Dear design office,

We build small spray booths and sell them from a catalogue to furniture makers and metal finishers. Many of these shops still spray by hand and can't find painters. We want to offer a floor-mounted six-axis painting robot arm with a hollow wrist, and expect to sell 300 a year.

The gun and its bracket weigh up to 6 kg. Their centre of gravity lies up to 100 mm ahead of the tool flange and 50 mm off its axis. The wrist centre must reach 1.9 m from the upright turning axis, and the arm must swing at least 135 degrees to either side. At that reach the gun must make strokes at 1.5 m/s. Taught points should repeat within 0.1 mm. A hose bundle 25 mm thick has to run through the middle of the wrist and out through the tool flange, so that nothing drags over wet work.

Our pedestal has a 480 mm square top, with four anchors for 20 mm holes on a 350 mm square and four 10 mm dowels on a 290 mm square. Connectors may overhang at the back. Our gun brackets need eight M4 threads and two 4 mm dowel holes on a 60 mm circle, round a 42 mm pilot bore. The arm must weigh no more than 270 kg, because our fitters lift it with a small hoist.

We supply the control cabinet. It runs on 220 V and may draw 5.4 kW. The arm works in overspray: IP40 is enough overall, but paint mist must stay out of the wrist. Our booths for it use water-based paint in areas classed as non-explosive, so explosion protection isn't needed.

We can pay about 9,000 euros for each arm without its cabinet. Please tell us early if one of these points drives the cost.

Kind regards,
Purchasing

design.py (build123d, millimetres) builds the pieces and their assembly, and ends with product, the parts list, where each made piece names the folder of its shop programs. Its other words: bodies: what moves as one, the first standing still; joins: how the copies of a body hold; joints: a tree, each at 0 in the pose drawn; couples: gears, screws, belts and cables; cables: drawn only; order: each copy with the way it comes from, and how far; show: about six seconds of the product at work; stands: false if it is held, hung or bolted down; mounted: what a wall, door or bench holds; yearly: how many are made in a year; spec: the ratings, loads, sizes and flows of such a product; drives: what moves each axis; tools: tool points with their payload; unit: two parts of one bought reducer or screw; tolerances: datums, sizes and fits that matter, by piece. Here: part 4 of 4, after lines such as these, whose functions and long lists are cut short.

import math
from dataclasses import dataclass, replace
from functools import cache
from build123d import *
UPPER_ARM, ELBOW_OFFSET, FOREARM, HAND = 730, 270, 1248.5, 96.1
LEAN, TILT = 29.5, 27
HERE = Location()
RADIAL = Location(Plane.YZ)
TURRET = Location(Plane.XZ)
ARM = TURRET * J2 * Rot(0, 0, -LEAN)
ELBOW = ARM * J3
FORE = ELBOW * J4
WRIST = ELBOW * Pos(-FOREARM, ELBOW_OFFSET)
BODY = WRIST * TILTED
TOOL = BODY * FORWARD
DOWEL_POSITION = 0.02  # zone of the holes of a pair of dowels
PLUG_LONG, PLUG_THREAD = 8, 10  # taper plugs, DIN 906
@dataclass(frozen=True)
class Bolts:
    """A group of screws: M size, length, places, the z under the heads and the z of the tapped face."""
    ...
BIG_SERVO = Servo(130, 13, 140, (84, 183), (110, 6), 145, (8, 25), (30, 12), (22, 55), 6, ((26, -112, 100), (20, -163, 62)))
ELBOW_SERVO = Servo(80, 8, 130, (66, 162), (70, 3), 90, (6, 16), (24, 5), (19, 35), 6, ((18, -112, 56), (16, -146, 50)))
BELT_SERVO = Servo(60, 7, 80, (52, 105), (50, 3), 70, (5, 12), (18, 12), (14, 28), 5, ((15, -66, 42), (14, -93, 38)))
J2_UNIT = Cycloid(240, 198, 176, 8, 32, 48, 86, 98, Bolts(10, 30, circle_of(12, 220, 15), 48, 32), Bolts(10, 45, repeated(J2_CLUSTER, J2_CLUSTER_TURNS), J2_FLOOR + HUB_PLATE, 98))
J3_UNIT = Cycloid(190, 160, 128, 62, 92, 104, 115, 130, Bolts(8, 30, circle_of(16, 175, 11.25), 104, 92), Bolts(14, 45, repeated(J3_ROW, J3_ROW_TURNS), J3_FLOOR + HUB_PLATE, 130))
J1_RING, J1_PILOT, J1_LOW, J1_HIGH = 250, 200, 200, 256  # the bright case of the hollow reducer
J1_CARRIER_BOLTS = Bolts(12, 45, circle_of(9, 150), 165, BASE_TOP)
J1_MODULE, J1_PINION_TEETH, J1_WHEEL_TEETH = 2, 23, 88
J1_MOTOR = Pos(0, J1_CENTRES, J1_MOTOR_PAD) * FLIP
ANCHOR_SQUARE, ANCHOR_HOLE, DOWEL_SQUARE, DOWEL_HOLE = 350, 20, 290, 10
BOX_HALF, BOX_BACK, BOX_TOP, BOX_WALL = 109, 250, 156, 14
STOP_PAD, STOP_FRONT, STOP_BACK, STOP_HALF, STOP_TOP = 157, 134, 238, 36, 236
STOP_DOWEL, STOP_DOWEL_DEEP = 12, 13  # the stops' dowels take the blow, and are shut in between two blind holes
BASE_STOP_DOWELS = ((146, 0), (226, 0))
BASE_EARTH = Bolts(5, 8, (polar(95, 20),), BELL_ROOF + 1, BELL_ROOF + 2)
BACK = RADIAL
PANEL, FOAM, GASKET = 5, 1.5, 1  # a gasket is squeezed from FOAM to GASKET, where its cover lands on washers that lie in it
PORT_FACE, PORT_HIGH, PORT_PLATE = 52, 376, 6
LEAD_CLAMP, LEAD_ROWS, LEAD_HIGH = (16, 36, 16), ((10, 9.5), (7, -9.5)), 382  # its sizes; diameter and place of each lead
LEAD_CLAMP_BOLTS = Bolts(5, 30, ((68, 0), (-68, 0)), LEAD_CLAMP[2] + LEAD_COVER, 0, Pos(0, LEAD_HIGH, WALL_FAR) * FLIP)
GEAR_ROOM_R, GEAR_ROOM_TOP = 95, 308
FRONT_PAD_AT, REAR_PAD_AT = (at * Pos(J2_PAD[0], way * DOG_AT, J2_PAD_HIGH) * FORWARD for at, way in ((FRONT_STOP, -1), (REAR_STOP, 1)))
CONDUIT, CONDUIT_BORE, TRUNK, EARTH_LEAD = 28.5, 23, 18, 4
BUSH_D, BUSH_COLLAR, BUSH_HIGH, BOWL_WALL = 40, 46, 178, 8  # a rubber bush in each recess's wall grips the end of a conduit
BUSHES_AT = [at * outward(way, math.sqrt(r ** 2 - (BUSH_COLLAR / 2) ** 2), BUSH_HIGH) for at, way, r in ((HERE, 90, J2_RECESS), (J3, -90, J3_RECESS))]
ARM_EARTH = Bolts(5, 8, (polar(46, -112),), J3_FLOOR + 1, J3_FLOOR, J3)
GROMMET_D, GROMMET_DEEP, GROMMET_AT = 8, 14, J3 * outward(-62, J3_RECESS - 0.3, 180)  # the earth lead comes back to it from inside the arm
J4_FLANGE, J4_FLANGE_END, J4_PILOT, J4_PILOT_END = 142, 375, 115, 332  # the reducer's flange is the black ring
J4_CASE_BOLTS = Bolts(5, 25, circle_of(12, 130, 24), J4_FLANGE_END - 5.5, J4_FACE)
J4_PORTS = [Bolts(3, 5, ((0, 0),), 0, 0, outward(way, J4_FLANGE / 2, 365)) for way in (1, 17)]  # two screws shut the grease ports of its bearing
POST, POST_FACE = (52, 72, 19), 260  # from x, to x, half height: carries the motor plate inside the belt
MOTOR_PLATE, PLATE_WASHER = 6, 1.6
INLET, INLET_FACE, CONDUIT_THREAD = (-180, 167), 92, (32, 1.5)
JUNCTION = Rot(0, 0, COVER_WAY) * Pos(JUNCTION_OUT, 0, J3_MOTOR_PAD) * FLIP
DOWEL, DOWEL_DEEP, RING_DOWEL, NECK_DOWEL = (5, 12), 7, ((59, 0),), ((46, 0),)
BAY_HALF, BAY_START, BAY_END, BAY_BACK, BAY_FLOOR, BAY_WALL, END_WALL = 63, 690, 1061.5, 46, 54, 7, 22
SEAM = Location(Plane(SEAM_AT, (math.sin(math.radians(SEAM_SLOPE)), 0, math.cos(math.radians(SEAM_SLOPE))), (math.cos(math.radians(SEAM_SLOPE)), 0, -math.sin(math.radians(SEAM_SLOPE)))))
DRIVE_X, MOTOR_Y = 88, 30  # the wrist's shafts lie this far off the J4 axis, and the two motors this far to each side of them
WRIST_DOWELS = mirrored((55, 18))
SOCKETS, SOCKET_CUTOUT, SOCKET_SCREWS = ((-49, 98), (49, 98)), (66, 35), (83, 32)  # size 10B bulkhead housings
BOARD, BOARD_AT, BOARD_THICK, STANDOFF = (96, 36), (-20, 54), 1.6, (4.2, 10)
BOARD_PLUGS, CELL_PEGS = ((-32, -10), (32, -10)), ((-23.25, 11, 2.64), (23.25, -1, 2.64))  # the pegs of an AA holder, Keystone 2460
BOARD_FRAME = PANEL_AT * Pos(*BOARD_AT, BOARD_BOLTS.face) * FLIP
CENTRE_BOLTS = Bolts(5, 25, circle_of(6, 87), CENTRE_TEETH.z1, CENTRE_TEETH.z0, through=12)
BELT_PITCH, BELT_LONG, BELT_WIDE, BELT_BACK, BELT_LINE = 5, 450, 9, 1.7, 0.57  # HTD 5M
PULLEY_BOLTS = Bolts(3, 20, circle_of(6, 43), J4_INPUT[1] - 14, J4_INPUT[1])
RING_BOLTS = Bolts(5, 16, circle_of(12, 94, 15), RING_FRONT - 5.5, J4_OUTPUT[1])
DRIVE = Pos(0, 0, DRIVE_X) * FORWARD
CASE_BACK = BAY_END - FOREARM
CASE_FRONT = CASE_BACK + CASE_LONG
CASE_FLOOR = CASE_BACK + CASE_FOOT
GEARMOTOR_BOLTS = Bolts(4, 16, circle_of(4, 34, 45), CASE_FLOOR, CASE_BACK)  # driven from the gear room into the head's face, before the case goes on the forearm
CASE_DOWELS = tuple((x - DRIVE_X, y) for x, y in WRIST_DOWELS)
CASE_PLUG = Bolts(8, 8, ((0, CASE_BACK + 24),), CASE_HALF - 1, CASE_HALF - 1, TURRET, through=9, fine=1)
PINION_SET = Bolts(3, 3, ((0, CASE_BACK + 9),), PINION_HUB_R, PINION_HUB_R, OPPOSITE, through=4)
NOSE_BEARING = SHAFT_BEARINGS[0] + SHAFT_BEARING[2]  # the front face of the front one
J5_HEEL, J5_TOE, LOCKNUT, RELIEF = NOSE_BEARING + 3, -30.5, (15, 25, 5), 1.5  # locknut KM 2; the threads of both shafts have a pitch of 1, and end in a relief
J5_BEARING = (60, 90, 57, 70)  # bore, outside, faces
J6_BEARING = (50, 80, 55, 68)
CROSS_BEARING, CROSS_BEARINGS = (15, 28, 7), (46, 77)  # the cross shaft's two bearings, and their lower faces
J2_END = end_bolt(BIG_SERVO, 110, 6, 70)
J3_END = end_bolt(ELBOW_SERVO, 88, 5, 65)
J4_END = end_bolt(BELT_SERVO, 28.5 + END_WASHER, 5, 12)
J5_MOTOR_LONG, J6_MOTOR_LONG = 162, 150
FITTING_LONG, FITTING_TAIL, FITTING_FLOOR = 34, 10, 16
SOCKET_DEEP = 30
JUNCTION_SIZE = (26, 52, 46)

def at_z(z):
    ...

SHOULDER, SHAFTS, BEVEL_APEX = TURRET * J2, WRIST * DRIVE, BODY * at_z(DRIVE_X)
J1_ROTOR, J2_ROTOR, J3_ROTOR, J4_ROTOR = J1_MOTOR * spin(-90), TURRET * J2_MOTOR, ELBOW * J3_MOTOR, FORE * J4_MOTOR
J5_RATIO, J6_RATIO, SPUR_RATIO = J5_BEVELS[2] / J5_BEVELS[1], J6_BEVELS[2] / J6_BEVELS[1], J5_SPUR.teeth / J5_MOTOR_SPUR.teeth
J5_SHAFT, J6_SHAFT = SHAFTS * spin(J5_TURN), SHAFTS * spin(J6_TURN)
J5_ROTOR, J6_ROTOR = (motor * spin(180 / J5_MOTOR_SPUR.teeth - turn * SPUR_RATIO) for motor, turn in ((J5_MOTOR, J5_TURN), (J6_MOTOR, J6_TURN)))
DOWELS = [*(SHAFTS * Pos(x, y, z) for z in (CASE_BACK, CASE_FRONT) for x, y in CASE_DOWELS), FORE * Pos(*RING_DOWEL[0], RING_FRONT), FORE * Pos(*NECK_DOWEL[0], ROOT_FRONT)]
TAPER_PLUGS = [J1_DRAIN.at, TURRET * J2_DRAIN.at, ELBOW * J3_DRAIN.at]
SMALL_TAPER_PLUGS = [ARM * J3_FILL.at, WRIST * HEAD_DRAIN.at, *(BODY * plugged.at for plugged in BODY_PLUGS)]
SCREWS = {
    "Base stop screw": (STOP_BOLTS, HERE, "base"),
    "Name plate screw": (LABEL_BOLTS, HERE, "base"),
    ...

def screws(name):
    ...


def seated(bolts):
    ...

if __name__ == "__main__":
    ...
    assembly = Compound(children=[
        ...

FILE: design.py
        *screws("Side cover screw"),  # Side cover screw
        *screws("Rear cover screw"),  # Rear cover screw
        *screws("J4 ring screw"),  # J4 ring screw
        *screws("Root screw"),  # Root screw
        *screws("Forearm screw"),  # Forearm screw
        *screws("Long cover screw"),  # Long cover screw
        *screws("Gearmotor screw"),  # Gearmotor screw
        *screws("Forearm earth screw"),  # Forearm earth screw
        *screws("Retainer screw"),  # Retainer screw
        *screws("Gear case screw"),  # Gear case screw
        *screws("Wrist screw"),  # Wrist screw
        *screws("Bearing ring screw"),  # Bearing ring screw
        *screws("Wrist lid screw"),  # Wrist lid screw
        *screws("J5 hub screw"),  # J5 hub screw
        *screws("J5 wheel screw"),  # J5 wheel screw
        *screws("J6 cap screw"),  # J6 cap screw
        *screws("Mitre end screw"),  # Mitre end screw
        *screws("J6 wheel end screw"),  # J6 wheel end screw
        *screws("Ring mitre screw"),  # Ring mitre screw
    ])


# ---------------------------------------------------------------- the product
COUNTS = {"Standoff": 4, "Shoulder washer plate": 3, "Elbow washer plate": 2, "Motor plate washer": 2, "Dowel": len(DOWELS), "Hub dowel": 2, "Shaft bearing inner": 2, "Shaft bearing outer": 2,
          "Cross bearing inner": 2, "Cross bearing outer": 2, "Cross key": 2, "Cross end washer": 2, "Cross shim": 2, "Thrust washer": 2, "Lead clamp": 2, "Shoulder pad": 2, "Conduit bush": 2,
          "Shoulder pad plate": 2, "Needle bearing": 2, "Connector gasket washer": 6, "Long gasket washer": 6, **{name: len(bolts.points) for name, (bolts, _, _) in SCREWS.items()}}


def copies(*names):
    """The copies named; a piece's name stands for all of its copies."""
    return [copy for name in names for copy in ([name] if name.rpartition("-")[2].isdigit() else [f"{name}-{k + 1}" for k in range(COUNTS.get(name, 1))])]


def point(frame, *p):
    return [round(v, 3) for v in (frame * Pos(*p)).position]


def heading(frame, *way):
    return [round(v, 6) for v in ((frame * Pos(*way)).position - frame.position).normalized()]


def made(name, material, finish):
    return {name: {"folder": name.lower().replace(" ", "_"), "material": material, "finish": finish}}


def bought(name, what, finish="steel", grams=None, *taps, material=None):
    entry = {"bought": what, "finish": finish, "grams": grams, "material": material, "threads": [t for group in taps for t in (group.threads() if isinstance(group, Bolts) else [group])]}
    return {name: {key: value for key, value in entry.items() if value}}


def bearing(name, what, grams=None):
    return {**bought(f"{name} inner", what, "steel", grams and 0.4 * grams), **bought(f"{name} outer", what, "steel", grams and 0.6 * grams)}


def rubber(name, what, grams=None):
    return bought(name, what, "black rubber", grams, material="rubber NBR")


def male(d, pitch, length):
    return {"male": True, "d": d, "pitch": pitch, "from": [0, 0, 0], "to": [0, 0, -length]}


def hinge(name, on, moves, frame, way=1, travel=None):
    return {"name": name, "type": "hinge", "on": on, "moves": moves, "at": point(frame, 0, 0, 0), "axis": heading(frame, 0, 0, way), **({"range": travel} if travel else {})}


def put(frame, way, travel, *names):
    """Parts that come in along the frame's z, from the side way."""
    return {"put": [name for name in names if name[0] == "@"] or copies(*names), "from": heading(frame, 0, 0, way), "travel": travel}


def first(*names):
    return {"put": [name for name in names if name[0] == "@"] or copies(*names)}


def driven(*names):
    steps = []
    for name in names:
        bolts, frame, _ = SCREWS[name]
        steps.append(put(frame * seated(bolts), 1, bolts.length + 2, name))
    return steps


def drawn_in(name, *moves):
    """A part that leaves its place by straight moves, each so far along a frame's z."""
    return {**first(name), "path": [[travel * v for v in heading(frame, 0, 0, 1)] for frame, travel in moves]}


def from_notches(name):
    """Screws that are laid into their notches from above or below, and then driven."""
    bolts, frame, _ = SCREWS[name]
    back = [(bolts.length + 1) * v for v in heading(frame * seated(bolts), 0, 0, 1)]
    return [{"put": [copy for copy, (_, y) in zip(copies(name), bolts.points) if y * way > 0], "path": [back, [70 * v for v in heading(frame, 0, way, 0)]]} for way in (1, -1)]


def stretched(name):
    """A ring that is stretched or squeezed into its groove."""
    return {"put": copies(name), "in_place": "opened"}


def group(name, *steps):
    return {"group": name, "steps": list(steps)}


def via(body, frame, p, way):
    return [body, point(frame, *p), heading(frame, *way)]


def lead(d, *through, finish="black rubber"):
    return {"d": d, "finish": finish, "through": list(through)}


RED, BLACK, BRIGHT = "#dc1f2b paint", "#232427 paint", "zinc steel"
IRON, DUCTILE, CAST_ALLOY, ALLOY = "cast iron", "ductile iron", "aluminium A356", "aluminium 6061-T6"
MILD, CARBON, TOUGH, GEAR_STEEL = "mild steel S235", "steel C45", "alloy steel 42CrMo4", "case-hardening steel 16MnCr5"
RV100C = "hollow cycloidal reducer size 100C, 36.75:1, rated 980 N m, with main bearings and centre pinion"
RV110E = "cycloidal reducer size 110E, 111:1, rated 1078 N m, with main bearings and input gear"
RV40E = "cycloidal reducer size 40E, 105:1, rated 412 N m, with main bearings and input gear"
SHF32 = "hollow strain wave reducer size 32, 80:1, rated 118 N m, sealed, with crossed roller bearing for a moment of 580 N m"
SERVO_1800W = "AC servo motor 130, 220 V 1.8 kW, 11.5 N m 1500 rpm (28.7 N m and 3000 rpm at most), shaft seal, 24 V brake, 17-bit absolute encoder, thermal protector"
SERVO_1250W = "AC servo motor 80, 220 V 1.25 kW, 4 N m 3000 rpm (12 N m and 4500 rpm at most), shaft seal, 24 V brake for 4 N m, 17-bit absolute encoder, thermal protector"
SERVO_200W = "AC servo motor 60, 220 V 200 W, 0.64 N m 3000 rpm (5000 at most), 24 V brake, 17-bit absolute encoder, thermal protector"
GEARMOTOR_150W = "AC servo gear motor 40, 220 V 150 W, 0.48 N m 3000 rpm (5000 at most), sealed precision planetary head 10:1 with 4 x M4 on 34 for 200 N radial, 24 V brake, 17-bit absolute encoder, thermal protector"
GEARMOTOR_100W = "AC servo gear motor 40, 220 V 100 W, 0.32 N m 3000 rpm (5000 at most), sealed precision planetary head 8:1 with 4 x M4 on 34 for 200 N radial, 24 V brake, 17-bit absolute encoder, thermal protector"
BUFFER_PAD = "polyurethane buffer block 40 x 30 x 30, 90 Shore A, bonded to a 4 mm steel plate"

# The aluminium castings come from the foundry in temper T6. The three bevel sets come from a gear cutter, bored and drilled to these sizes.
# Screws are class 12.9 and go in with medium thread locker; in aluminium they get the torque of class 8.8.
# The two nuts on the wrist's shafts go on with thread locker too; that of the J6 spur wheel gets 13 N m.
# Grease, the sealant on the covers' rims and the wrist's flanges, and the ties that hold the harness in the links are left undrawn
PIECES = {
    **made("Base", IRON, BLACK), **made("Turret", DUCTILE, RED), **made("Upper arm", CAST_ALLOY, RED),
    **made("Elbow housing", CAST_ALLOY, RED), **made("Forearm root", CAST_ALLOY, RED), **made("Forearm body", CAST_ALLOY, RED), **made("Wrist housing", CAST_ALLOY, RED),
    **made("Far cover", CAST_ALLOY, BLACK), **made("Side cover", CAST_ALLOY, BLACK), **made("Rear cover", CAST_ALLOY, BLACK), **made("Long cover", CAST_ALLOY, BLACK),
    **made("Base stop", MILD, BLACK), **made("Shoulder stop", MILD, BLACK), **made("Rear stop", MILD, BLACK), **made("Stop pin", TOUGH, BRIGHT), **made("Shoulder pin", TOUGH, BRIGHT),
    **made("Name plate", "aluminium 5052-H32", "#a01c22 paint"), **made("Connector plate", MILD, BLACK), **made("Conduit plate", MILD, BLACK), **made("Floor plate", MILD, BLACK), **made("Lead cover", MILD, BLACK),
    **made("Connector gasket", "foam", "black rubber"), **made("Long gasket", "foam", "black rubber"), **made("Battery board", "FR4", "green"),
    **made("Shoulder washer plate", CARBON, "blackened steel"), **made("Elbow washer plate", CARBON, "blackened steel"),
    **made("Motor plate", MILD, BRIGHT), **made("Bearing retainer", CARBON, BRIGHT),
    **made("Cable tube", CARBON, "steel"), **made("Cable sleeve", "acetal (POM)", "white plastic"), **made("Guard tube", "stainless steel 303", "stainless steel"),
    **made("Centre gear", GEAR_STEEL, "steel"), **made("J1 pinion", GEAR_STEEL, "steel"), **made("Motor pinion", GEAR_STEEL, "steel"),
    **made("J5 spur wheel", GEAR_STEEL, "steel"), **made("J6 spur wheel", GEAR_STEEL, "steel"),
    **made("Motor pulley", ALLOY, "aluminium"), **made("Reducer pulley", ALLOY, "aluminium"),
    **made("J4 ring", CARBON, "blackened steel"), **made("Bearing ring", CARBON, "blackened steel"), **made("J5 hub", TOUGH, "blackened steel"), **made("Tool flange", TOUGH, "blackened steel"),
    **made("Hollow shaft", TOUGH, "steel"), **made("Inner shaft", TOUGH, "steel"), **made("Cross shaft", TOUGH, "steel"),
    **made("Gear case", ALLOY, RED), **made("Wrist lid", ALLOY, BLACK), **made("Wrist body", ALLOY, BLACK), **made("J6 cap", ALLOY, BLACK),
    **made("J6 motor pinion", GEAR_STEEL, "steel"), **made("Inner spacer", CARBON, "steel"), **made("Outer spacer", CARBON, "steel"),

    **bought("J1 case", RV100C, "steel", 8000), **bought("J1 carrier", RV100C, "blackened steel", 10800, J1_CARRIER_BOLTS), **bought("J1 input", RV100C, "steel", 700, CENTRE_BOLTS),
    **bought("J2 case", RV110E, "steel", 6400), **bought("J2 carrier", RV110E, "steel", 11000, J2_UNIT.hub_bolts), **bought("J2 input gear", RV110E, "steel", 400),
    **bought("J3 case", RV40E, "steel", 3400), **bought("J3 carrier", RV40E, "steel", 5900, J3_UNIT.hub_bolts), **bought("J3 input gear", RV40E, "steel", 240),
    **bought("J4 reducer housing", SHF32, "blackened steel", 1750, *J4_PORTS), **bought("J4 reducer output", SHF32, "steel", 1600, RING_BOLTS), **bought("J4 wave generator", SHF32, "steel", 750, PULLEY_BOLTS),
    **bought("Large motor", SERVO_1800W, BLACK, 7600), **bought("Large rotor", SERVO_1800W, "steel", 2600, J2_END),
    **bought("J3 motor", SERVO_1250W, BLACK, 3250), **bought("J3 rotor", SERVO_1250W, "steel", 1050, J3_END),
    **bought("J4 motor", SERVO_200W, BLACK, 1050), **bought("J4 rotor", SERVO_200W, "steel", 300, J4_END),
    **bought("J5 gearmotor", GEARMOTOR_150W, BLACK, 1080, GEARMOTOR_BOLTS), **bought("J5 gearmotor shaft", GEARMOTOR_150W, "steel", 70),
    **bought("J6 gearmotor", GEARMOTOR_100W, BLACK, 950, GEARMOTOR_BOLTS), **bought("J6 gearmotor shaft", GEARMOTOR_100W, "steel", 70),
    **bought("J5 bevel pinion", "bevel pinion m1.25 z20 for 3.2:1, hardened and lapped, bore ground 16 H6", "steel", 50), **bought("J5 bevel wheel", "bevel ring gear m1.25 z64 for 3.2:1, hardened and lapped", "steel", 150),
    **bought("J6 bevel pinion", "bevel pinion m1.25 z18 for 2.5:1, hardened and lapped, hexagon bore 8", "steel", 18), **bought("J6 bevel wheel", "bevel gear m1.25 z45 for 2.5:1, hardened and lapped", "steel", 130),
    **bought("Mitre gear", "mitre gear m2 z36, bore 15, hardened and lapped", "steel", 225), **bought("Ring mitre gear", "mitre ring gear m2 z36, bore 36, hardened and lapped", "steel", 255),
    **bought("Belt", f"toothed belt HTD {BELT_LONG}-{BELT_PITCH}M-{BELT_WIDE}", "black rubber", 16, material="rubber CR"),
    **bearing("Centre bearing", "ball bearing 6814, 70 x 90 x 10", 135), **bearing("Shaft bearing", "angular contact ball bearing 7003, 17 x 35 x 10, universally matched for light preload", 40), **bearing("Tail bearing", "BEARING 626"), **bearing("Cross bearing", "BEARING 6902"),
    **bearing("J5 bearing", "crossed roller bearing 60 x 90 x 13", 330), **bearing("J6 bearing", "crossed roller bearing 50 x 80 x 13", 290),
    **bought("Shaft bush", "wrapped PTFE-lined bush 10 x 12 x 12", "bronze", 3), **bought("Thrust washer", "bronze thrust washer 10 x 16 x 1", "bronze", 1),
    **bought("Needle bearing", "drawn cup needle bearing HK 1010, 10 x 14 x 10", "steel", 4.1), **bought("J6 wheel nut", "ISO4035 M8x1"),
    **bought("Shaft locknut", "locknut KM 2, M15 x 1, set with thread locker", "steel", 10, {**male(LOCKNUT[0], 1, -LOCKNUT[2]), "male": False}),
    "Wave washer": {"bought": "two-turn wave spring washer 10 x 16 x 0.2, crest to crest, 17-7 PH, 2.4 high when free, 24 N at 1", "finish": "stainless steel", "grams": 0.35, "flexible": True},
    **bought("Pinion shim", "shim 29 x 35 x 0.5, picked from 0.2 to 0.8", "steel", 1.2), **bought("J6 pinion shim", "shim DIN 988 10 x 16 x 0.5, picked from 0.2 to 0.8", "steel", 0.5),
    **bought("Cross shim", "shim DIN 988 15 x 21 x 0.5", "steel", 0.7), **bought("J5 clamp shim", "shim 60 x 68 x 0.5", "steel", 3),
    **bought("J5 mesh shim", "shim 83 x 90 x 0.3", "steel", 2.2), **bought("J6 mesh shim", "shim 75.5 x 80 x 0.3", "steel", 1.3), **bought("Snap ring", "round wire snap ring 35 x 1.5, spring steel", "blackened steel", 1.5),
    **rubber("Cable tube seal", "lip seal 60 x 75 x 8", 20), **rubber("J5 seal", "lip seal G 70 x 78 x 5", 8), **rubber("J6 seal", "lip seal 55 x 72 x 8", 20), **rubber("Guard tube seal", "lip seal 35 x 42 x 4", 4),
    **rubber("Cable tube O-ring", "ORING 58x2"), **rubber("J1 case O-ring", "ORING 196x2.5"), **rubber("Large motor O-ring", "ORING 110x2"),
    **rubber("J2 case O-ring", "ORING 194x2.5"), **rubber("J2 carrier O-ring", "ORING 60x2"), **rubber("J3 case O-ring", "ORING 156x2.5"),
    **rubber("J3 carrier O-ring", "ORING 60x2"), **rubber("J3 motor O-ring", "ORING 73x1.5"), **rubber("Wrist lid O-ring", "ORING 81x1.5"), **rubber("Drain O-ring", "ORING 10x1.5"),
    **bought("J1 buffer", "polyurethane buffer sleeve 50 x 35 x 48", "#b8651b plastic", 58, material="TPU"),
    **bought("Shoulder pad", BUFFER_PAD, "#b8651b plastic", 33, material="TPU"), **bought("Shoulder pad plate", BUFFER_PAD, "blackened steel", 36),
    **bought("Socket", "keyed bulkhead socket size 10B with cable grip frame and crimp contacts: modules 3 x 40 A and 12 x 10 A for 250 V, and 36 x 4 A for signals", "grey paint", 240),
    **bought("Power socket", "bulkhead socket size 10B, keyed otherwise, with cable grip frame and crimp contacts: two modules 3 x 40 A for 250 V, and 25 x 4 A for signals", "grey paint", 240),
    **bought("Conduit fitting", "swivel fitting M32 x 1.5 for 28.5 mm conduit, with strain relief for a bundle of 16 to 23 mm", "chrome", 130, male(*CONDUIT_THREAD, FITTING_TAIL)),
    **bought("Junction block", "harness junction block, potted, with fixed leads, 400 V 25 A", "black plastic", 90),
    **bought("Earth terminal", "ring terminal M5, 2.5 mm2", "tin", 0.45),
    **bought("Grease plug", "screw plug M10 x 1 with captive seal", BRIGHT, 8, male(10, 1, 8)),
    **bought("Wrist grease plug", "screw plug M8 x 1 with captive seal", BRIGHT, 5, male(8, 1, 8)),
    **bought("Taper plug", "taper plug DIN 906 M10 x 1", BRIGHT, 4, male(10, 1, PLUG_LONG)), **bought("Small taper plug", "taper plug DIN 906 M8 x 1", "blackened steel", 2.5, male(8, 1, PLUG_LONG)),
    **bought("Standoff", "STANDOFF M3x10", BRIGHT), **bought("Dowel", "ISO2338 5x12"), **bought("Motor plate washer", "ISO7089 M6", BRIGHT),
    **bought("Connector gasket washer", "ISO7089 M5", BRIGHT), **bought("Long gasket washer", "ISO7089 M5", BRIGHT),
    **bought("Hub dowel", "ISO2338 10x20"), **bought("Wrist dowel", "ISO2338 3x10"), **bought("Stop dowel", "hardened dowel pin, ISO 8734, 12 m6 x 26", "steel", 23),
    **bought("Lead clamp", "twin cable clamp for 10 and 7 mm, polypropylene", "black plastic", 9), **rubber("Earth grommet", "rubber grommet for a 4 mm lead in an 8 mm hole", 0.7),
    **rubber("Conduit bush", "slit rubber clamping bush, ribbed for 28.5 mm corrugated conduit, for a 40 mm hole", 14),
    **bought("J5 key", "parallel key DIN 6885 A 3 x 3 x 10", "steel", 0.7),
    **bought("Cross key", "parallel key DIN 6885 B 5 x 5 x 12", "steel", 2.4), **bought("J1 end washer", "shaft end washer 6.6 x 32 x 5, hardened, 300 HV", BRIGHT, 30),
    **bought("Pulley end washer", "shaft end washer 5.3 x 20 x 2.5, hardened, 300 HV", BRIGHT, 5.7), **bought("Cross end washer", "shaft end washer 4.3 x 20 x 2.5, hardened, 300 HV", BRIGHT, 5.9),
    **bought("Pinion set screw", "ISO4026 M3x3"),
    **{name: {"bought": f"ISO4762 M{bolts.size}x{bolts.length}", "finish": BRIGHT} for name, (bolts, _, _) in SCREWS.items()},
}

BODIES = {
    "base": ["Base"],
    "turret": ["Turret", "J1 case", "J1 case O-ring", "Centre bearing outer", "Cable tube seal", "Stop pin", "J1 buffer", "Grease plug-1", "Taper plug-2", "Large motor-1", "Large motor-2", "Large motor O-ring-1",
               "Large motor O-ring-2", "J2 case", "J2 case O-ring", "Stop dowel-1", "Stop dowel-2", "Lead clamp", "Lead cover", "Shoulder stop", "Rear stop", "Shoulder pad", "Shoulder pad plate", "Conduit plate", "Conduit fitting-1"],
    "centre gear": ["J1 input", "Centre gear", "Centre bearing inner"],
    "J1 rotor": ["Large rotor-1", "J1 pinion", "J1 end washer"],
    "J2 rotor": ["Large rotor-2", "J2 input gear"],
    "upper arm": ["Upper arm", "J2 carrier", "J2 carrier O-ring", "Shoulder washer plate", "Grease plug-2", "Small taper plug-1", "Shoulder pin", "Hub dowel", "Conduit bush", "Earth grommet", "Earth terminal-5",
                  "Elbow washer plate", "J3 carrier", "J3 carrier O-ring"],
    "elbow": ["Elbow housing", "J3 case", "J3 case O-ring", "J3 motor", "J3 motor O-ring", "Junction block", "Earth terminal-2", "Taper plug-3", "Conduit fitting-2", "Far cover", "Side cover", "Rear cover",
              "J4 reducer housing", "Belt", "Motor plate", "Motor plate washer", "J4 motor"],
    "J3 rotor": ["J3 rotor", "J3 input gear"],
    "J4 input": ["J4 wave generator", "Reducer pulley"],
    "J4 rotor": ["J4 rotor", "Motor pulley", "Pulley end washer"],
    "forearm": ["Forearm body", "J4 reducer output", "J4 ring", "Cable sleeve", "Forearm root", "Long gasket", "Long gasket washer", "Earth terminal-3", "Long cover", "Dowel", "Gear case", "Wrist grease plug", "J5 gearmotor", "J6 gearmotor",
                "Shaft bearing outer", "Outer spacer", "Pinion shim", "Needle bearing", "Bearing retainer", "Tail bearing outer", "Wrist housing", "Small taper plug-2", "Wrist lid", "Wrist lid O-ring", "Bearing ring", "J5 seal", "J5 bearing outer", "J5 mesh shim"],
    "J5 rotor": ["J5 gearmotor shaft", "Motor pinion", "Pinion set screw-1"],
    "J6 rotor": ["J6 gearmotor shaft", "J6 motor pinion", "Pinion set screw-2"],
    "J5 shaft": ["Hollow shaft", "J5 spur wheel", "J5 key", "J5 bevel pinion", "Inner spacer", "Shaft locknut", "Shaft bush", "Thrust washer", "Shaft bearing inner"],
    "J6 shaft": ["Inner shaft", "J6 spur wheel", "J6 bevel pinion", "J6 pinion shim", "Wave washer", "J6 wheel nut", "Tail bearing inner"],
    "wrist": ["Wrist body", "Small taper plug-3", "Small taper plug-4", "Wrist dowel", "J5 hub", "J5 bearing inner", "J5 clamp shim", "J5 bevel wheel", "Cross bearing outer", "Guard tube", "Snap ring",
              "J6 cap", "J6 seal", "J6 bearing outer", "J6 mesh shim"],
    "cross shaft": ["Cross shaft", "Cross bearing inner", "Cross shim", "Cross key", "Cross end washer", "J6 bevel wheel", "Mitre gear"],
    "flange": ["Tool flange", "J6 bearing inner", "Ring mitre gear", "Guard tube seal"],
}

ORDER = [
    first("Base"), put(TURRET, 1, 10, "Name plate"), put(HERE, 1, 20, "Stop dowel-3", "Stop dowel-4"), put(HERE, 1, 20, "Base stop"), *driven("Name plate screw", "Base stop screw"),
    put(TAPER_PLUGS[0], 1, 12, "Taper plug-1"), put(HERE, 1, 10, "Drain O-ring"), put(HERE, -1, 10, "Earth terminal-4"), *driven("Base earth screw"),
    group("cable tube", first("Cable tube"), stretched("Cable tube O-ring")), put(HERE, 1, 20, "@cable tube"),
    group("J1 reducer", first("J1 case", "J1 carrier", "J1 input"), stretched("J1 case O-ring"), put(HERE, 1, 20, "Centre gear"), *driven("Centre gear screw"),
          put(HERE, 1, 20, "Centre bearing inner", "Centre bearing outer")),
    group("turret", first("Turret"), put(HERE, -1, 90, "Cable tube seal"), put(HERE, -1, 80, "@J1 reducer"), *driven("J1 case screw"),
          put(HERE, -1, 20, "Stop pin"), put(HERE, -1, 60, "J1 buffer"), *driven("J1 stop screw"), put(TAPER_PLUGS[1], 1, 12, "Taper plug-2")),
    put(HERE, 1, 180, "@turret"), *driven("J1 carrier screw"), put(TURRET, -1, 30, "Lead clamp"), put(TURRET, -1, 20, "Lead cover"), *driven("Lead clamp screw"),
    group("J1 motor", first("Large motor-1", "Large rotor-1"), put(J1_MOTOR, 1, 70, "Large motor O-ring-1"), put(J1_MOTOR, 1, 60, "J1 pinion"), put(J1_MOTOR, 1, 10, "J1 end washer"), *driven("J1 pinion screw")),
    put(HERE, 1, 100, "@J1 motor"), *driven("J1 motor screw"), put(TURRET, 1, 15, "Grease plug-1"),
    group("J2 reducer", first("J2 case", "J2 carrier"), stretched("J2 case O-ring"), put(TURRET, 1, 10, "J2 carrier O-ring"), put(TURRET, 1, 15, "Hub dowel-1")), put(TURRET, 1, 60, "@J2 reducer"), *driven("J2 case screw"),
    group("J2 motor", first("Large motor-2", "Large rotor-2"), put(J2_ROTOR, 1, 70, "Large motor O-ring-2"), put(J2_ROTOR, 1, 60, "J2 input gear"), *driven("J2 input screw")),
    put(TURRET, -1, 130, "@J2 motor"), *driven("J2 motor screw"),
    group("shoulder stop", first("Shoulder stop"), put(TURRET * FRONT_PAD_AT, 1, 20, "Shoulder pad-1", "Shoulder pad plate-1"), *driven("Shoulder pad screw")),
    group("rear stop", first("Rear stop"), put(TURRET * REAR_PAD_AT, 1, 20, "Shoulder pad-2", "Shoulder pad plate-2"), *driven("Rear pad screw")),
    put(TURRET, 1, 40, "Stop dowel-1", "Stop dowel-2"), put(TURRET, 1, 80, "@shoulder stop"), put(TURRET, 1, 80, "@rear stop"), put(TURRET, 1, 90, "Conduit plate"),
    *driven("Shoulder stop screw", "Rear stop screw", "Conduit plate screw"), put(TURRET, 1, 20, "Conduit fitting-1"),
    group("upper arm", first("Upper arm"), put(ARM, -1, 20, "Shoulder pin"), put(SMALL_TAPER_PLUGS[0], 1, 12, "Small taper plug-1"), put(ARM, 1, 70, "Earth terminal-5"),
          drawn_in("Earth grommet", (ARM * GROMMET_AT, -15), (ARM, 70)),
          *driven("J2 stop screw", "Lower tie screw", "Upper tie screw", "Arm earth screw")),
    put(ARM, 1, 60, "@upper arm"), put(ARM, 1, 100, "Shoulder washer plate"), *driven("J2 hub screw"), put(ARM, 1, 100, "Grease plug-2"),
    group("J3 reducer", first("J3 case", "J3 carrier"), stretched("J3 case O-ring"), put(ELBOW, 1, 10, "J3 carrier O-ring"), put(ELBOW, 1, 15, "Hub dowel-2")),
    group("J3 motor", first("J3 motor", "J3 rotor"), put(ELBOW, 1, 40, "J3 input gear"), *driven("J3 input screw")),
    group("J4 reducer", first("J4 reducer housing", "J4 reducer output", "J4 wave generator"), put(FORE, -1, 20, "Reducer pulley"), *driven("Reducer pulley screw", "J4 inlet screw", "J4 outlet screw")),
    group("J4 motor", first("J4 motor", "J4 rotor"), put(FORE, 1, 40, "Motor plate"), *driven("J4 motor screw"), put(FORE, 1, 30, "Motor pulley"), put(FORE, 1, 10, "Pulley end washer"), *driven("Motor pulley screw")),
    group("elbow", first("Elbow housing"), put(ELBOW, 1, 60, "@J3 reducer"), *driven("J3 case screw"),
          put(ELBOW, -1, 140, "J3 motor O-ring"), put(ELBOW, -1, 230, "@J3 motor"), *driven("J3 motor screw"), put(TAPER_PLUGS[2], 1, 12, "Taper plug-3"),
          put(ELBOW, -1, 140, "Junction block"), put(ELBOW, -1, 140, "Earth terminal-2"), *driven("Junction screw", "Elbow earth screw"), put(ELBOW, 1, 20, "Conduit fitting-2"),
          put(FORE, 1, 110, "@J4 reducer"), *driven("J4 case screw"), put(ELBOW, 1, 110, "@J4 motor"),
          {"put": ["Belt-1"], "in_place": "wound"},  # a closed belt, slipped over the motor onto both pulleys and tightened in the plate's slots
          put(FORE, -1, 140, "Motor plate washer"), put(FORE, -1, 140, "Motor plate screw")),
    put(ELBOW, -1, 60, "@elbow"), put(ELBOW, 1, 70, "Elbow washer plate"), *driven("J3 hub screw"),
    *(drawn_in(f"Conduit bush-{k + 1}", (ARM * at, -20), (ARM, 70)) for k, at in enumerate(BUSHES_AT)),
    put(FORE, 1, 20, "J4 ring"), *driven("J4 ring screw"), put(FORE, 1, 140, "Cable sleeve"), put(FORE, 1, 15, "Dowel-5"),
    group("forearm", first("Forearm body"), put(FORE, -1, 15, "Dowel-6"), put(FORE, -1, 20, "Forearm root"), *from_notches("Forearm screw"), put(FORE, 1, 15, "Dowel-1", "Dowel-2")),
    put(FORE, 1, 30, "@forearm"), *from_notches("Root screw"),
    *(group(f"{axis} motor", first(f"{axis} gearmotor", f"{axis} gearmotor shaft"), put(SHAFTS, 1, 30, pinion), put(at * seated(PINION_SET), 1, 8, f"Pinion set screw-{k}"))
      for axis, pinion, k, at in (("J5", "Motor pinion", 1, J5_ROTOR), ("J6", "J6 motor pinion", 2, J6_ROTOR))),
    group("gear case", first("Gear case"), put(SHAFTS, 1, 50, "Tail bearing inner", "Tail bearing outer"), put(SHAFTS, -1, 10, "Earth terminal-3"), *driven("Forearm earth screw"),
          put(SHAFTS, 1, 15, "Dowel-3", "Dowel-4"), put(SHAFTS * seated(CASE_PLUG), 1, 15, "Wrist grease plug"), put(SHAFTS, -1, 60, "@J5 motor"), put(SHAFTS, -1, 60, "@J6 motor"), *driven("Gearmotor screw")),
    put(FORE, 1, 170, "@gear case"), *driven("Gear case screw"),
    group("inner shaft", first("Inner shaft"), put(SHAFTS, 1, 20, "J6 bevel pinion"), put(SHAFTS, -1, 160, "J6 pinion shim"), put(SHAFTS, -1, 160, "Thrust washer-1")),
    group("shafts", first("Hollow shaft"), put(SHAFTS, -1, 100, "Shaft bearing inner-1", "Shaft bearing outer-1"), put(SHAFTS, -1, 90, "Inner spacer"), put(SHAFTS, -1, 90, "Outer spacer"),
          put(SHAFTS, -1, 35, "Shaft bearing inner-2", "Shaft bearing outer-2"), put(SHAFTS, 1, 25, "J5 bevel pinion"), put(SHAFTS, 1, 15, "Shaft bush"), put(SHAFTS, 1, 170, "@inner shaft")),
    group("wrist housing", first("Wrist housing"), put(SHAFTS, -1, 15, "Needle bearing"), put(SHAFTS, -1, 90, "Pinion shim"), put(SHAFTS, -1, 140, "@shafts"), put(SHAFTS, -1, 50, "Bearing retainer"),
          *driven("Retainer screw"), put(J5_SHAFT * RADIAL, 1, 3, "J5 key"), put(SHAFTS, -1, 50, "J5 spur wheel"), put(SHAFTS, -1, 35, "Shaft locknut"), put(SHAFTS, -1, 30, "Thrust washer-2"),
          put(SHAFTS, -1, 30, "Wave washer"), put(SHAFTS, -1, 30, "J6 spur wheel"), put(SHAFTS, -1, 15, "J6 wheel nut"), put(SMALL_TAPER_PLUGS[1], 1, 12, "Small taper plug-2")),
    put(FORE, 1, 60, "@wrist housing"), *driven("Wrist screw"),  # both spur wheels are still free to turn into mesh
    group("J6 cap", first("J6 cap"), put(TOOL, -1, 20, "J6 seal")),
    group("flange", first("Tool flange"), put(TOOL, 1, 15, "Guard tube seal"), put(TOOL, -1, 45, "@J6 cap"), put(TOOL, -1, 30, "J6 bearing inner", "J6 bearing outer"), put(TOOL, -1, 20, "Ring mitre gear"), *driven("Ring mitre screw")),
    group("cross shaft", first("Cross shaft"), put(BODY, 1, 25, "Cross bearing inner-2", "Cross bearing outer-2")),
    group("J5 hub", first("J5 hub"), put(BODY, 1, 60, "@cross shaft"), put(BODY, -1, 25, "Cross bearing inner-1", "Cross bearing outer-1"), put(BODY, -1, 20, "Cross shim-1"), put(BODY, -1, 15, "Cross key-1"),
          put(BODY, -1, 20, "Mitre gear"), put(BODY, -1, 10, "Cross end washer-1"), *driven("Mitre end screw")),
    group("bearing ring", first("Bearing ring"), put(WRIST, -1, 12, "J5 seal")),
    group("wrist", first("Wrist body"), *(put(SMALL_TAPER_PLUGS[k], 1, 12, f"Small taper plug-{k + 1}") for k in (2, 3)), put(TOOL, -1, 140, "Guard tube"), stretched("Snap ring"), put(TOOL, 1, 40, "J6 mesh shim"),
          put(TOOL, 1, 75, "@flange"), *driven("J6 cap screw"), put(BODY, 1, 12, "Wrist dowel"), put(BODY, 1, 30, "@J5 hub"), *driven("J5 hub screw"),
          put(BODY, 1, 50, "@bearing ring"), put(BODY, 1, 45, "J5 bearing inner", "J5 bearing outer"), put(BODY, 1, 30, "J5 clamp shim"), put(BODY, 1, 30, "J5 bevel wheel"), *driven("J5 wheel screw")),
    put(WRIST, -1, 20, "J5 mesh shim"), put(WRIST, -1, 50, "@wrist"), *driven("Bearing ring screw"),
    put(BODY, 1, 25, "Cross shim-2"), put(BODY, 1, 25, "Cross key-2"), put(BODY, 1, 25, "J6 bevel wheel"), put(BODY, 1, 10, "Cross end washer-2"), *driven("J6 wheel end screw"),
    group("wrist lid", first("Wrist lid"), stretched("Wrist lid O-ring")), put(WRIST, 1, 15, "@wrist lid"), *driven("Wrist lid screw"),
    put(FORE * SEAM, 1, 60, "Long gasket"), put(FORE * SEAM, 1, 10, "Long gasket washer"), put(FORE * SEAM, 1, 60, "Long cover"), *driven("Long cover screw"),
    put(ELBOW, -1, 50, "Far cover"), put(ELBOW, 1, 20, "Side cover"), put(FORE, -1, 20, "Rear cover"), *driven("Far cover screw", "Side cover screw", "Rear cover screw"),
    group("connector plate", first("Connector plate"), put(BACK, 1, 15, "Standoff"), put(BACK, 1, 40, "Socket", "Power socket"), put(BACK, -1, 25, "Battery board"), put(BACK, -1, 10, "Earth terminal-1"),
          *driven("Socket screw", "Board screw", "Earth screw")),
    put(BACK, 1, 10, "Connector gasket"), put(BACK, 1, 10, "Connector gasket washer"), put(BACK, 1, 40, "@connector plate"), *driven("Connector plate screw"),
    put(HERE, -1, 20, "Floor plate"), *driven("Floor plate screw"),
]

UP, DOWN, AHEAD = (0, 0, 1), (0, 0, -1), (-1, 0, 0)
SOCKET_X, SOCKET_Z = BOX_BACK + GASKET + PANEL - SOCKET_DEEP, SOCKETS[0][1]
JUNCTION_AT = ELBOW * JUNCTION
# The two loops of conduit, each from its fitting to just inside the arm: body, frame, point and heading. They are about 720 and 680 long, and bend no tighter than 85 at any angle of J2 and J3.
LOWER_LOOP = [*(("turret", TURRET, (0, PORT_HIGH, PORT_FACE + PORT_PLATE + z), UP) for z in (FITTING_FLOOR, FITTING_LONG)), ("turret", TURRET, (-5, 333, 227), (-0.28, -0.45, 0.85)),
              ("turret", TURRET, (-99, 292, 320), (-0.94, 0.03, 0.33)), ("turret", TURRET, (-219, 353, 303), (-0.49, 0.71, -0.5)), ("upper arm", ARM, (-22, -51, 217), (0.06, 0.84, -0.53)),
              *(("upper arm", ARM, (0, y, BUSH_HIGH), (0, 1, 0)) for y in (83, 112))]
UPPER_LOOP = [*(("upper arm", ARM, (0, y, BUSH_HIGH), (0, 1, 0)) for y in (640, 669)), ("upper arm", ELBOW, (38, 61, 215), (0.35, 0.77, 0.54)), ("elbow", ELBOW, (40, 160, 303), (-0.43, 0.68, 0.59)),
              ("elbow", ELBOW, (-68, 222, 336), (-0.96, 0.15, -0.21)), ("elbow", ELBOW, (-167, 201, 255), (-0.38, -0.35, -0.86)),
              *(("elbow", ELBOW, (*INLET, INLET_FACE + z), DOWN) for z in (FITTING_LONG, FITTING_FLOOR))]
# The slack loop that all five cables make in the bell before they rise: point and heading.
SLACK_LOOP = [((92, 48, 84), (-0.7, 0.65, -0.25)), ((-4, 99, 58), (-1, 0, -0.15)), ((-124, -5, 41), (0, -1, -0.05)), ((-7, -123, 38), (1, 0.1, 0)), ((66, -57, 63), (0.15, 0.85, 0.5)),
              ((36, 1, 115), (-0.7, 0.25, 0.65))]


def beside(way, right, down=0):
    """The points of a lead that runs beside a way: so far to its right, and so far under it."""
    points, side = [], Vector(1, 0)
    for body, frame, p, ahead in way:
        ahead = Vector(ahead).normalized()
        side = ahead.cross(Vector(UP)).normalized() if abs(ahead.Z) < 1 else side
        points.append(via(body, frame, Vector(p) + side * right + ahead.cross(side) * down, ahead))
    return points


def up_the_base(y0, z0, x, y):
    """From a socket, round the slack loop and up the cable tube at (x, y)."""
    return [via("base", HERE, (SOCKET_X, y0, z0), AHEAD), *beside([("base", HERE, *each) for each in SLACK_LOOP], y, -x), via("base", HERE, (x, y, 185), UP), via("turret", HERE, (x, y, 338), UP)]


def through_clamp(side, row):
    """Out of the turret's window and through the clamp behind it (1) or before it (-1), in its power (0) or encoder (1) row."""
    at = TURRET * LEAD_CLAMP_BOLTS.places(LEAD_CLAMP[2] / 2)[side < 0] * Pos(0, LEAD_ROWS[row][1])
    return [via("turret", at, (-32 * side, 2, -6), (side, -0.35, 0.5)), *(via("turret", at, (end * side * LEAD_CLAMP[0] / 2, 0, 0), (side, 0, 0)) for end in (-1, 1))]


def up_the_neck(x, y):
    """From the junction block at (x, y) to the head of the elbow."""
    return [via("elbow", JUNCTION_AT, (x, y, JUNCTION_SIZE[2]), UP), via("elbow", JUNCTION_AT, (40, y + 6, 80 - x), (1, 0.3, 0)),
            via("elbow", JUNCTION_AT, (135, y + 36, 70 - x), (1, 0.7, -0.2)), via("elbow", ELBOW, (0.6 * y - 206, 205, x - 22), (-0.1, 1, 0.25))]


def to_the_wrist(x, y, side, across, long):
    """A lead from the junction block at (x, y), through J4 and behind the bulkhead, to one of the two plugs of a wrist motor."""
    u, v = 4.5 * across, 4.5 * side
    return lead(6, *up_the_neck(x, y), via("elbow", FORE, (u, v, 252), UP), via("elbow", FORE, (u, v, 300), UP), via("forearm", FORE, (u, v, 680), UP),
                via("forearm", FORE, (45, 9 * side, 748 - 9 * across), (1, 0.15 * side, 1)), via("forearm", FORE, (DRIVE_X + 9 * across, MOTOR_Y * side, BAY_END - long), UP))


def into_plug(body, frame, servo, k):
    _, z, reach = servo.plugs[k]
    return via(body, frame, (reach, 0, z), AHEAD)


# Supplies, all from the cabinet through the two sockets; its breaker, fuses and drives protect each lead, and its stop circuit takes off motor and brake power on two channels.
#   220 V three-phase from six servo drives: J1 and J2 11 A rated, 34 A peak (4 x 2.5 mm2) and J3 7.5 A, 23 A (4 x 1.5) on 40 A contacts; J4 and J5 1.6 A, 5 A and J6 1 A, 3 A (4 x 0.5) on 10 A contacts.
#   24 V, 3 A from the brake outputs: one pair in each power lead. A second pair takes the motor's thermal protector to its drive's input.
#   5 V, 1 A and RS-485 from the drives' encoder inputs: two pairs and a shield in each encoder lead; a third pair brings 3.6 V, 0.6 mA from the battery board.
#   The power socket carries J1 and J2: 6 phases and 18 signals. The other carries J3 to J6 in one trunk: 12 phases and 36 signals.
#   The trunk has no jacket: it is a loose bundle of robot wires and shielded pairs, none over 8 thick, in a braided sleeve. All leads are rated for bends of 10 diameters and a twist of 180 degrees a metre.
#   It comes potted in the junction block; it is drawn down through fittings, conduits and tube, and its crimped contacts are then snapped into the socket.
#   The slack loop gives each cable a metre to twist in with J1, and lets the connector plate come out for a new cell.
#   Earth goes to every motor, and to a screw of its own in connector plate, base, upper arm, elbow and forearm; the last three have each their own lead from the junction block.
CABLES = [
    lead(10, *up_the_base(41, SOCKET_Z + 8, 15, 8), *through_clamp(1, 0), via("turret", HERE, (135, 50, 400), (0.7, 0.4, 0.6)),
         via("turret", HERE, (150, 88, 444), (-0.3, 0.75, 0.55)), into_plug("turret", J1_MOTOR, BIG_SERVO, 0)),  # J1 motor and brake
    lead(7, *up_the_base(58, SOCKET_Z + 8, 5, 18), *through_clamp(1, 1), via("turret", HERE, (110, 48, 430), (0.2, 0.4, 0.9)),
         via("turret", HERE, (104, 90, 497), (-0.35, 0.7, 0.6)), into_plug("turret", J1_MOTOR, BIG_SERVO, 1)),  # J1 encoder
    lead(10, *up_the_base(41, SOCKET_Z - 6, -15, 8), *through_clamp(-1, 0), via("turret", HERE, (-128, 66, 350), (-0.55, 0.75, -0.35)),
         via("turret", HERE, (-156, 118, 350), (-0.45, 0.7, 0.55)), into_plug("turret", J2_ROTOR, BIG_SERVO, 0)),  # J2 motor and brake
    lead(7, *up_the_base(58, SOCKET_Z - 6, -5, 18), *through_clamp(-1, 1), via("turret", HERE, (-118, 85, 385), (-0.3, 0.95, -0.1)),
         via("turret", HERE, (-150, 172, 395), (-0.65, 0.65, 0.4)), into_plug("turret", J2_ROTOR, BIG_SERVO, 1)),  # J2 encoder
    lead(TRUNK, *up_the_base(SOCKETS[0][0], SOCKET_Z, 0, -2)[:-1], via("turret", HERE, (0, 6, 312), UP), via("turret", HERE, (0, -13, 357), (0, -1, 1)),
         via("turret", TURRET, (0, PORT_HIGH, PORT_FACE + PORT_PLATE), UP), *beside(LOWER_LOOP, 0), via("upper arm", ARM, (12, 420, 193), (0, 1, 0)), *beside(UPPER_LOOP, -EARTH_LEAD / 2),
         via("elbow", ELBOW, (INLET[0] + 1, INLET[1] - 2, 72), DOWN), via("elbow", JUNCTION_AT, (141, 62, 4), (-0.8, -0.6, 1)),
         via("elbow", JUNCTION_AT, (100, 32, 24), (-1, -0.7, 0)), via("elbow", JUNCTION_AT, (JUNCTION_SIZE[0] / 2, 0, 24), AHEAD)),  # trunk for J3 to J6
    lead(CONDUIT, *beside(LOWER_LOOP, 0)), lead(CONDUIT, *beside(UPPER_LOOP, 0)),  # the corrugated conduits round it
    lead(8, via("elbow", JUNCTION_AT, (7, 0, JUNCTION_SIZE[2]), UP), via("elbow", JUNCTION_AT, (7, 0, 81), UP), into_plug("elbow", J3_ROTOR, ELBOW_SERVO, 0)),  # J3 motor and brake
    lead(6, via("elbow", JUNCTION_AT, (-6, 0, JUNCTION_SIZE[2]), UP), via("elbow", JUNCTION_AT, (-4, 10, 112), UP), into_plug("elbow", J3_ROTOR, ELBOW_SERVO, 1)),  # J3 encoder
    *(lead(6, *up_the_neck(x, 20), via("elbow", FORE, (20, -10, POST_FACE - MOTOR_PLATE + BELT_SERVO.plugs[k][1]), (1, 0.5, 0)), into_plug("elbow", J4_ROTOR, BELT_SERVO, k)) for k, x in enumerate((6, -6))),  # J4
    to_the_wrist(6, -11, 1, 1, J5_MOTOR_LONG), to_the_wrist(-6, -11, 1, -1, J5_MOTOR_LONG),  # J5
    to_the_wrist(6, -20, -1, 1, J6_MOTOR_LONG), to_the_wrist(-6, -20, -1, -1, J6_MOTOR_LONG),  # J6
    *(lead(3, via("base", BOARD_FRAME, (x, y, BOARD_THICK), UP), via("base", BOARD_FRAME, (x + side / 2, y - 11, SOCKET_DEEP + 4), (side / 25, -1, 0)), via("base", BOARD_FRAME, (x + side, y - 22, SOCKET_DEEP - STANDOFF[1]), DOWN), finish="red plastic")
      for (x, y), side in zip(BOARD_PLUGS, (-6, 10))),  # encoder battery
    lead(4, via("elbow", JUNCTION_AT, (JUNCTION_SIZE[0] / 2, -16, 38), (1, 0, 0)), via("elbow", JUNCTION_AT, (46, -16, 20), DOWN), via("elbow", JUNCTION_AT, (31, -16, 3), (-1, 0, -0.45)), finish="green plastic"),  # earth of the elbow
    lead(4, *up_the_neck(0, -15.5), via("elbow", FORE, (9.3, 0, 252), UP), via("elbow", FORE, (9.3, 0, 300), UP), via("forearm", FORE, (9.3, 0, 680), UP), via("forearm", FORE, (45, 0, 738), (1, 0, 1)),
         via("forearm", SHAFTS, (8, 0, CASE_BACK - J5_MOTOR_LONG), UP), via("forearm", SHAFTS, (8, 0, CASE_BACK - 1), UP), finish="green plastic"),  # earth of the forearm
    lead(4, via("base", HERE, (BOX_BACK, 60, 57), (-1, 0, 0.3)), via("base", HERE, (SOCKET_X - 14, 60, 74), UP), via("base", HERE, (SOCKET_X, 60, 88), (1, 0, 0)), finish="green plastic"),  # earth of the connector plate
    lead(4, via("base", HERE, (SOCKET_X, 72, 106), AHEAD), via("base", HERE, (90, 66, 118), (-1, 0, 0.1)), via("base", HERE, (0, 84, 128), AHEAD), via("base", HERE, (-26, 60, 132), (0, -1, 0)),
         via("base", HERE, (0, 40, 146), (1, 0, 0.1)), via("base", HERE, (BASE_EARTH.points[0][0] - 7, BASE_EARTH.points[0][1], BASE_EARTH.seat), (1, 0, 1)), finish="green plastic"),  # earth of the base, with slack
    lead(EARTH_LEAD, via("upper arm", ELBOW, (ARM_EARTH.points[0][0] + 4, ARM_EARTH.points[0][1] + 5, ARM_EARTH.seat + 1), (0.6, 0.8, 0.1)), via("upper arm", ELBOW, (14, -24, 162), (0.7, -0.3, 0.65)),
         *(via("upper arm", ARM * GROMMET_AT, (0, 0, z), UP) for z in (-4, 12)), via("upper arm", ARM, (50, 622, 184), (0, -1, 0)), via("upper arm", ARM, (29, 600, 184), AHEAD),
         *beside(UPPER_LOOP, TRUNK / 2), via("elbow", ELBOW, (INLET[0] - 6, INLET[1] + 7, 72), DOWN),
         via("elbow", JUNCTION_AT, (148, 68, 14), (-0.8, -0.6, 1)), via("elbow", JUNCTION_AT, (100, 32, 37), (-1, -0.7, 0)), via("elbow", JUNCTION_AT, (JUNCTION_SIZE[0] / 2, 0, 38), AHEAD), finish="green plastic"),  # earth of the upper arm, beside the trunk in the upper conduit
]


def dowel_pairs(d, points, *levels, at=HERE):
    """Two round dowels go in together, so their holes are held to a close position."""
    return {"features": [{"at": point(at, x, y, z), "d": d, "size": "H7", "position": DOWEL_POSITION} for z in levels for x, y in points]}


TOLERANCES = {
    "Base": dowel_pairs(STOP_DOWEL, BASE_STOP_DOWELS, STOP_PAD - STOP_DOWEL_DEEP / 2),
    "Base stop": dowel_pairs(STOP_DOWEL, BASE_STOP_DOWELS, STOP_PAD + STOP_DOWEL_DEEP / 2),
    "Forearm body": dowel_pairs(DOWEL[0], WRIST_DOWELS, BAY_END - DOWEL_DEEP / 2),
    "Gear case": dowel_pairs(DOWEL[0], CASE_DOWELS, CASE_BACK + DOWEL_DEEP / 2, CASE_FRONT - DOWEL_DEEP / 2),
    "Wrist housing": dowel_pairs(DOWEL[0], CASE_DOWELS, CASE_FRONT + DOWEL_DEEP / 2, at=DRIVE),
}

product = {
    "name": "Six-axis painting arm, 6 kg",
    "yearly": 300,
    "pieces": PIECES,
    "bodies": {body: copies(*names, *(name for name, (_, _, carrier) in SCREWS.items() if carrier == body)) for body, names in BODIES.items()},

    # Seals, bushes, pins and standoffs are sold oversize for their holes and are drawn as they sit in them
    "joins": [[*copies(a), *copies(b), "press"] for a, b in (
        ("J1 buffer", "Stop pin"), ("Cable tube seal", "Turret"), ("Centre bearing inner", "Centre gear"), ("Conduit bush-1", "Upper arm"), ("Conduit bush-2", "Upper arm"),
        ("J5 seal", "Bearing ring"), ("J6 seal", "J6 cap"), ("Guard tube seal", "Tool flange"), ("Guard tube", "Wrist body"), ("Tail bearing outer", "Gear case"),
        ("J5 bevel pinion", "Hollow shaft"), ("J5 spur wheel", "Hollow shaft"), ("Shaft bush", "J5 bevel pinion"), ("J6 bevel pinion", "Inner shaft"),
        ("Needle bearing-1", "Wrist housing"), ("Needle bearing-2", "Wrist housing"), ("Earth grommet", "Upper arm"),
        ("Stop dowel-1", "Turret"), ("Stop dowel-2", "Turret"), ("Stop dowel-3", "Base"), ("Stop dowel-4", "Base"), ("Hub dowel-1", "J2 carrier"), ("Hub dowel-2", "J3 carrier"), ("Wrist dowel", "Wrist body"),
        ("Dowel-1", "Forearm body"), ("Dowel-2", "Forearm body"), ("Dowel-3", "Gear case"), ("Dowel-4", "Gear case"), ("Dowel-5", "J4 ring"), ("Dowel-6", "Forearm body"),
        *((standoff, "Connector plate") for standoff in copies("Standoff")))]
    + [[pad, plate, "glue"] for pad, plate in zip(copies("Shoulder pad"), copies("Shoulder pad plate"))],
    "joints": [  # the controller's ranges; buffers stand beyond both ends of J1 and J2, and the other axes have soft limits
        hinge("J1", "base", "turret", at_z(J1_HIGH), 1, [-155, 155]),
        hinge("J2", "turret", "upper arm", ARM * at_z(J2_UNIT.flange_top), -1, [-130 - LEAN, 68 - LEAN]),
        hinge("J3", "upper arm", "elbow", ELBOW * at_z(J3_UNIT.flange_top), -1, [-75, 110]),
        hinge("J4", "elbow", "forearm", FORE * at_z(J4_CASE_BOLTS.seat), 1, [-153, 153]),
        hinge("J5", "forearm", "wrist", WRIST * at_z(J5_BEARING[2]), -1, [-130 - TILT, 120 - TILT]),
        hinge("J6", "wrist", "flange", TOOL * at_z(J6_BEARING[2]), 1, [-360, 360]),
        hinge("centre gear", "turret", "centre gear", at_z(GEAR_ROOM_TOP)), hinge("J1 rotor", "turret", "J1 rotor", J1_ROTOR, -1), hinge("J2 rotor", "turret", "J2 rotor", J2_ROTOR, -1),
        hinge("J3 rotor", "elbow", "J3 rotor", J3_ROTOR, -1), hinge("J4 input", "elbow", "J4 input", FORE * at_z(J4_PILOT_END)), hinge("J4 rotor", "elbow", "J4 rotor", J4_ROTOR),
        hinge("J5 shaft", "forearm", "J5 shaft", SHAFTS * at_z(NOSE_BEARING)), hinge("J5 rotor", "forearm", "J5 rotor", J5_ROTOR * at_z(CASE_BACK)),
        hinge("cross shaft", "wrist", "cross shaft", BODY * at_z(CROSS_BEARINGS[0]), -1),
        hinge("J6 shaft", "forearm", "J6 shaft", SHAFTS * at_z(CASE_FLOOR)), hinge("J6 rotor", "forearm", "J6 rotor", J6_ROTOR * at_z(CASE_BACK)),
    ],
    "couples": [
        {"follows": "centre gear", "drive": "J1", "ratio": 36.75, "between": ["J1 input-1", "J1 carrier-1"], "unit": True},
        {"follows": "J1 rotor", "drive": "centre gear", "ratio": -J1_WHEEL_TEETH / J1_PINION_TEETH, "between": ["J1 pinion-1", "Centre gear-1"]},
        {"follows": "J2 rotor", "drive": "J2", "ratio": 111, "between": ["J2 input gear-1", "J2 carrier-1"], "unit": True},
        {"follows": "J3 rotor", "drive": "J3", "ratio": -105, "between": ["J3 input gear-1", "J3 carrier-1"], "unit": True},
        {"follows": "J4 input", "drive": "J4", "ratio": -80, "between": ["J4 wave generator-1", "J4 reducer output-1"], "unit": True},
        {"follows": "J4 rotor", "drive": "J4 input", "between": ["Motor pulley-1", "Reducer pulley-1"], "belt": "Belt-1"},
        {"follows": "J5 shaft", "drive": "J5", "ratio": J5_RATIO, "between": ["J5 bevel pinion-1", "J5 bevel wheel-1"]},
        {"follows": "J5 rotor", "drive": "J5 shaft", "ratio": -SPUR_RATIO, "between": ["Motor pinion-1", "J5 spur wheel-1"]},
        {"follows": "cross shaft", "drive": "J6", "ratio": 1, "between": ["Mitre gear-1", "Ring mitre gear-1"]},
        {"follows": "J6 shaft", "drive": "cross shaft", "ratio": -J6_RATIO, "between": ["J6 bevel pinion-1", "J6 bevel wheel-1"]},  # it really follows J5 as well as J6
        {"follows": "J6 rotor", "drive": "J6 shaft", "ratio": -SPUR_RATIO, "between": ["J6 motor pinion-1", "J6 spur wheel-1"]},
    ],
    "drives": [  # the motor's torque x the ratio x 0.85 (0.45 through the sealed strain wave unit, which runs far under its rating), or what the gearing bears if that is less: the drives limit the current there
        {"joint": "J1", "by": ["Large motor-1", "Large rotor-1"], "rated": 980, "peak": 2450, "speed": 106, "brake": True},
        {"joint": "J2", "by": ["Large motor-2", "Large rotor-2"], "rated": 1070, "peak": 2600, "speed": 135, "brake": True},
        {"joint": "J3", "by": ["J3 motor-1", "J3 rotor-1"], "rated": 355, "peak": 1020, "speed": 180, "brake": True},
        {"joint": "J4", "by": ["J4 motor-1", "J4 rotor-1"], "rated": 46, "peak": 130, "speed": 168, "brake": True},
        {"joint": "J5", "by": ["J5 gearmotor-1", "J5 gearmotor shaft-1"], "rated": 26, "peak": 45, "speed": 324, "brake": True},
        {"joint": "J6", "by": ["J6 gearmotor-1", "J6 gearmotor shaft-1"], "rated": 10.8, "peak": 20, "speed": 504, "brake": True, "with": "J5"},
    ],
    "tools": [{"on": "Tool flange-1", "at": point(TOOL, 0, 0, HAND), "payload_kg": 6}],
    "cables": CABLES,
    "order": ORDER,
    "show": [
        {"move": {"J1": -55, "J2": -35, "J3": -10, "J4": 70, "J5": 20, "J6": 90}, "seconds": 1.3},
        {"move": {"J1": 55, "J2": -35, "J3": -10, "J4": -70, "J5": 20, "J6": -90}, "seconds": 1.3},
        {"move": {"J1": 55, "J2": -55, "J3": -25, "J4": -70, "J5": 35, "J6": -90}, "seconds": 0.5},
        {"move": {"J1": -55, "J2": -55, "J3": -25, "J4": 90, "J5": 35, "J6": 90}, "seconds": 1.3},
        {"move": {"J1": -20, "J2": -70, "J3": 10, "J4": 0, "J5": -95, "J6": 280}, "seconds": 1},
        {"move": {"J1": 0, "J2": 0, "J3": 0, "J4": 0, "J5": 0, "J6": 0}, "seconds": 1.2},
    ],
    "tolerances": TOLERANCES,
    "stands": False,
    "mounted": ["Base-1"],
    "spec": {"grams": 238000, "volts": 220, "watts": 5400, "ip": 40, "mates": [["Base-1", f"holes {ANCHOR_SQUARE}"], ["Tool flange-1", "PCD 60"]]},
}
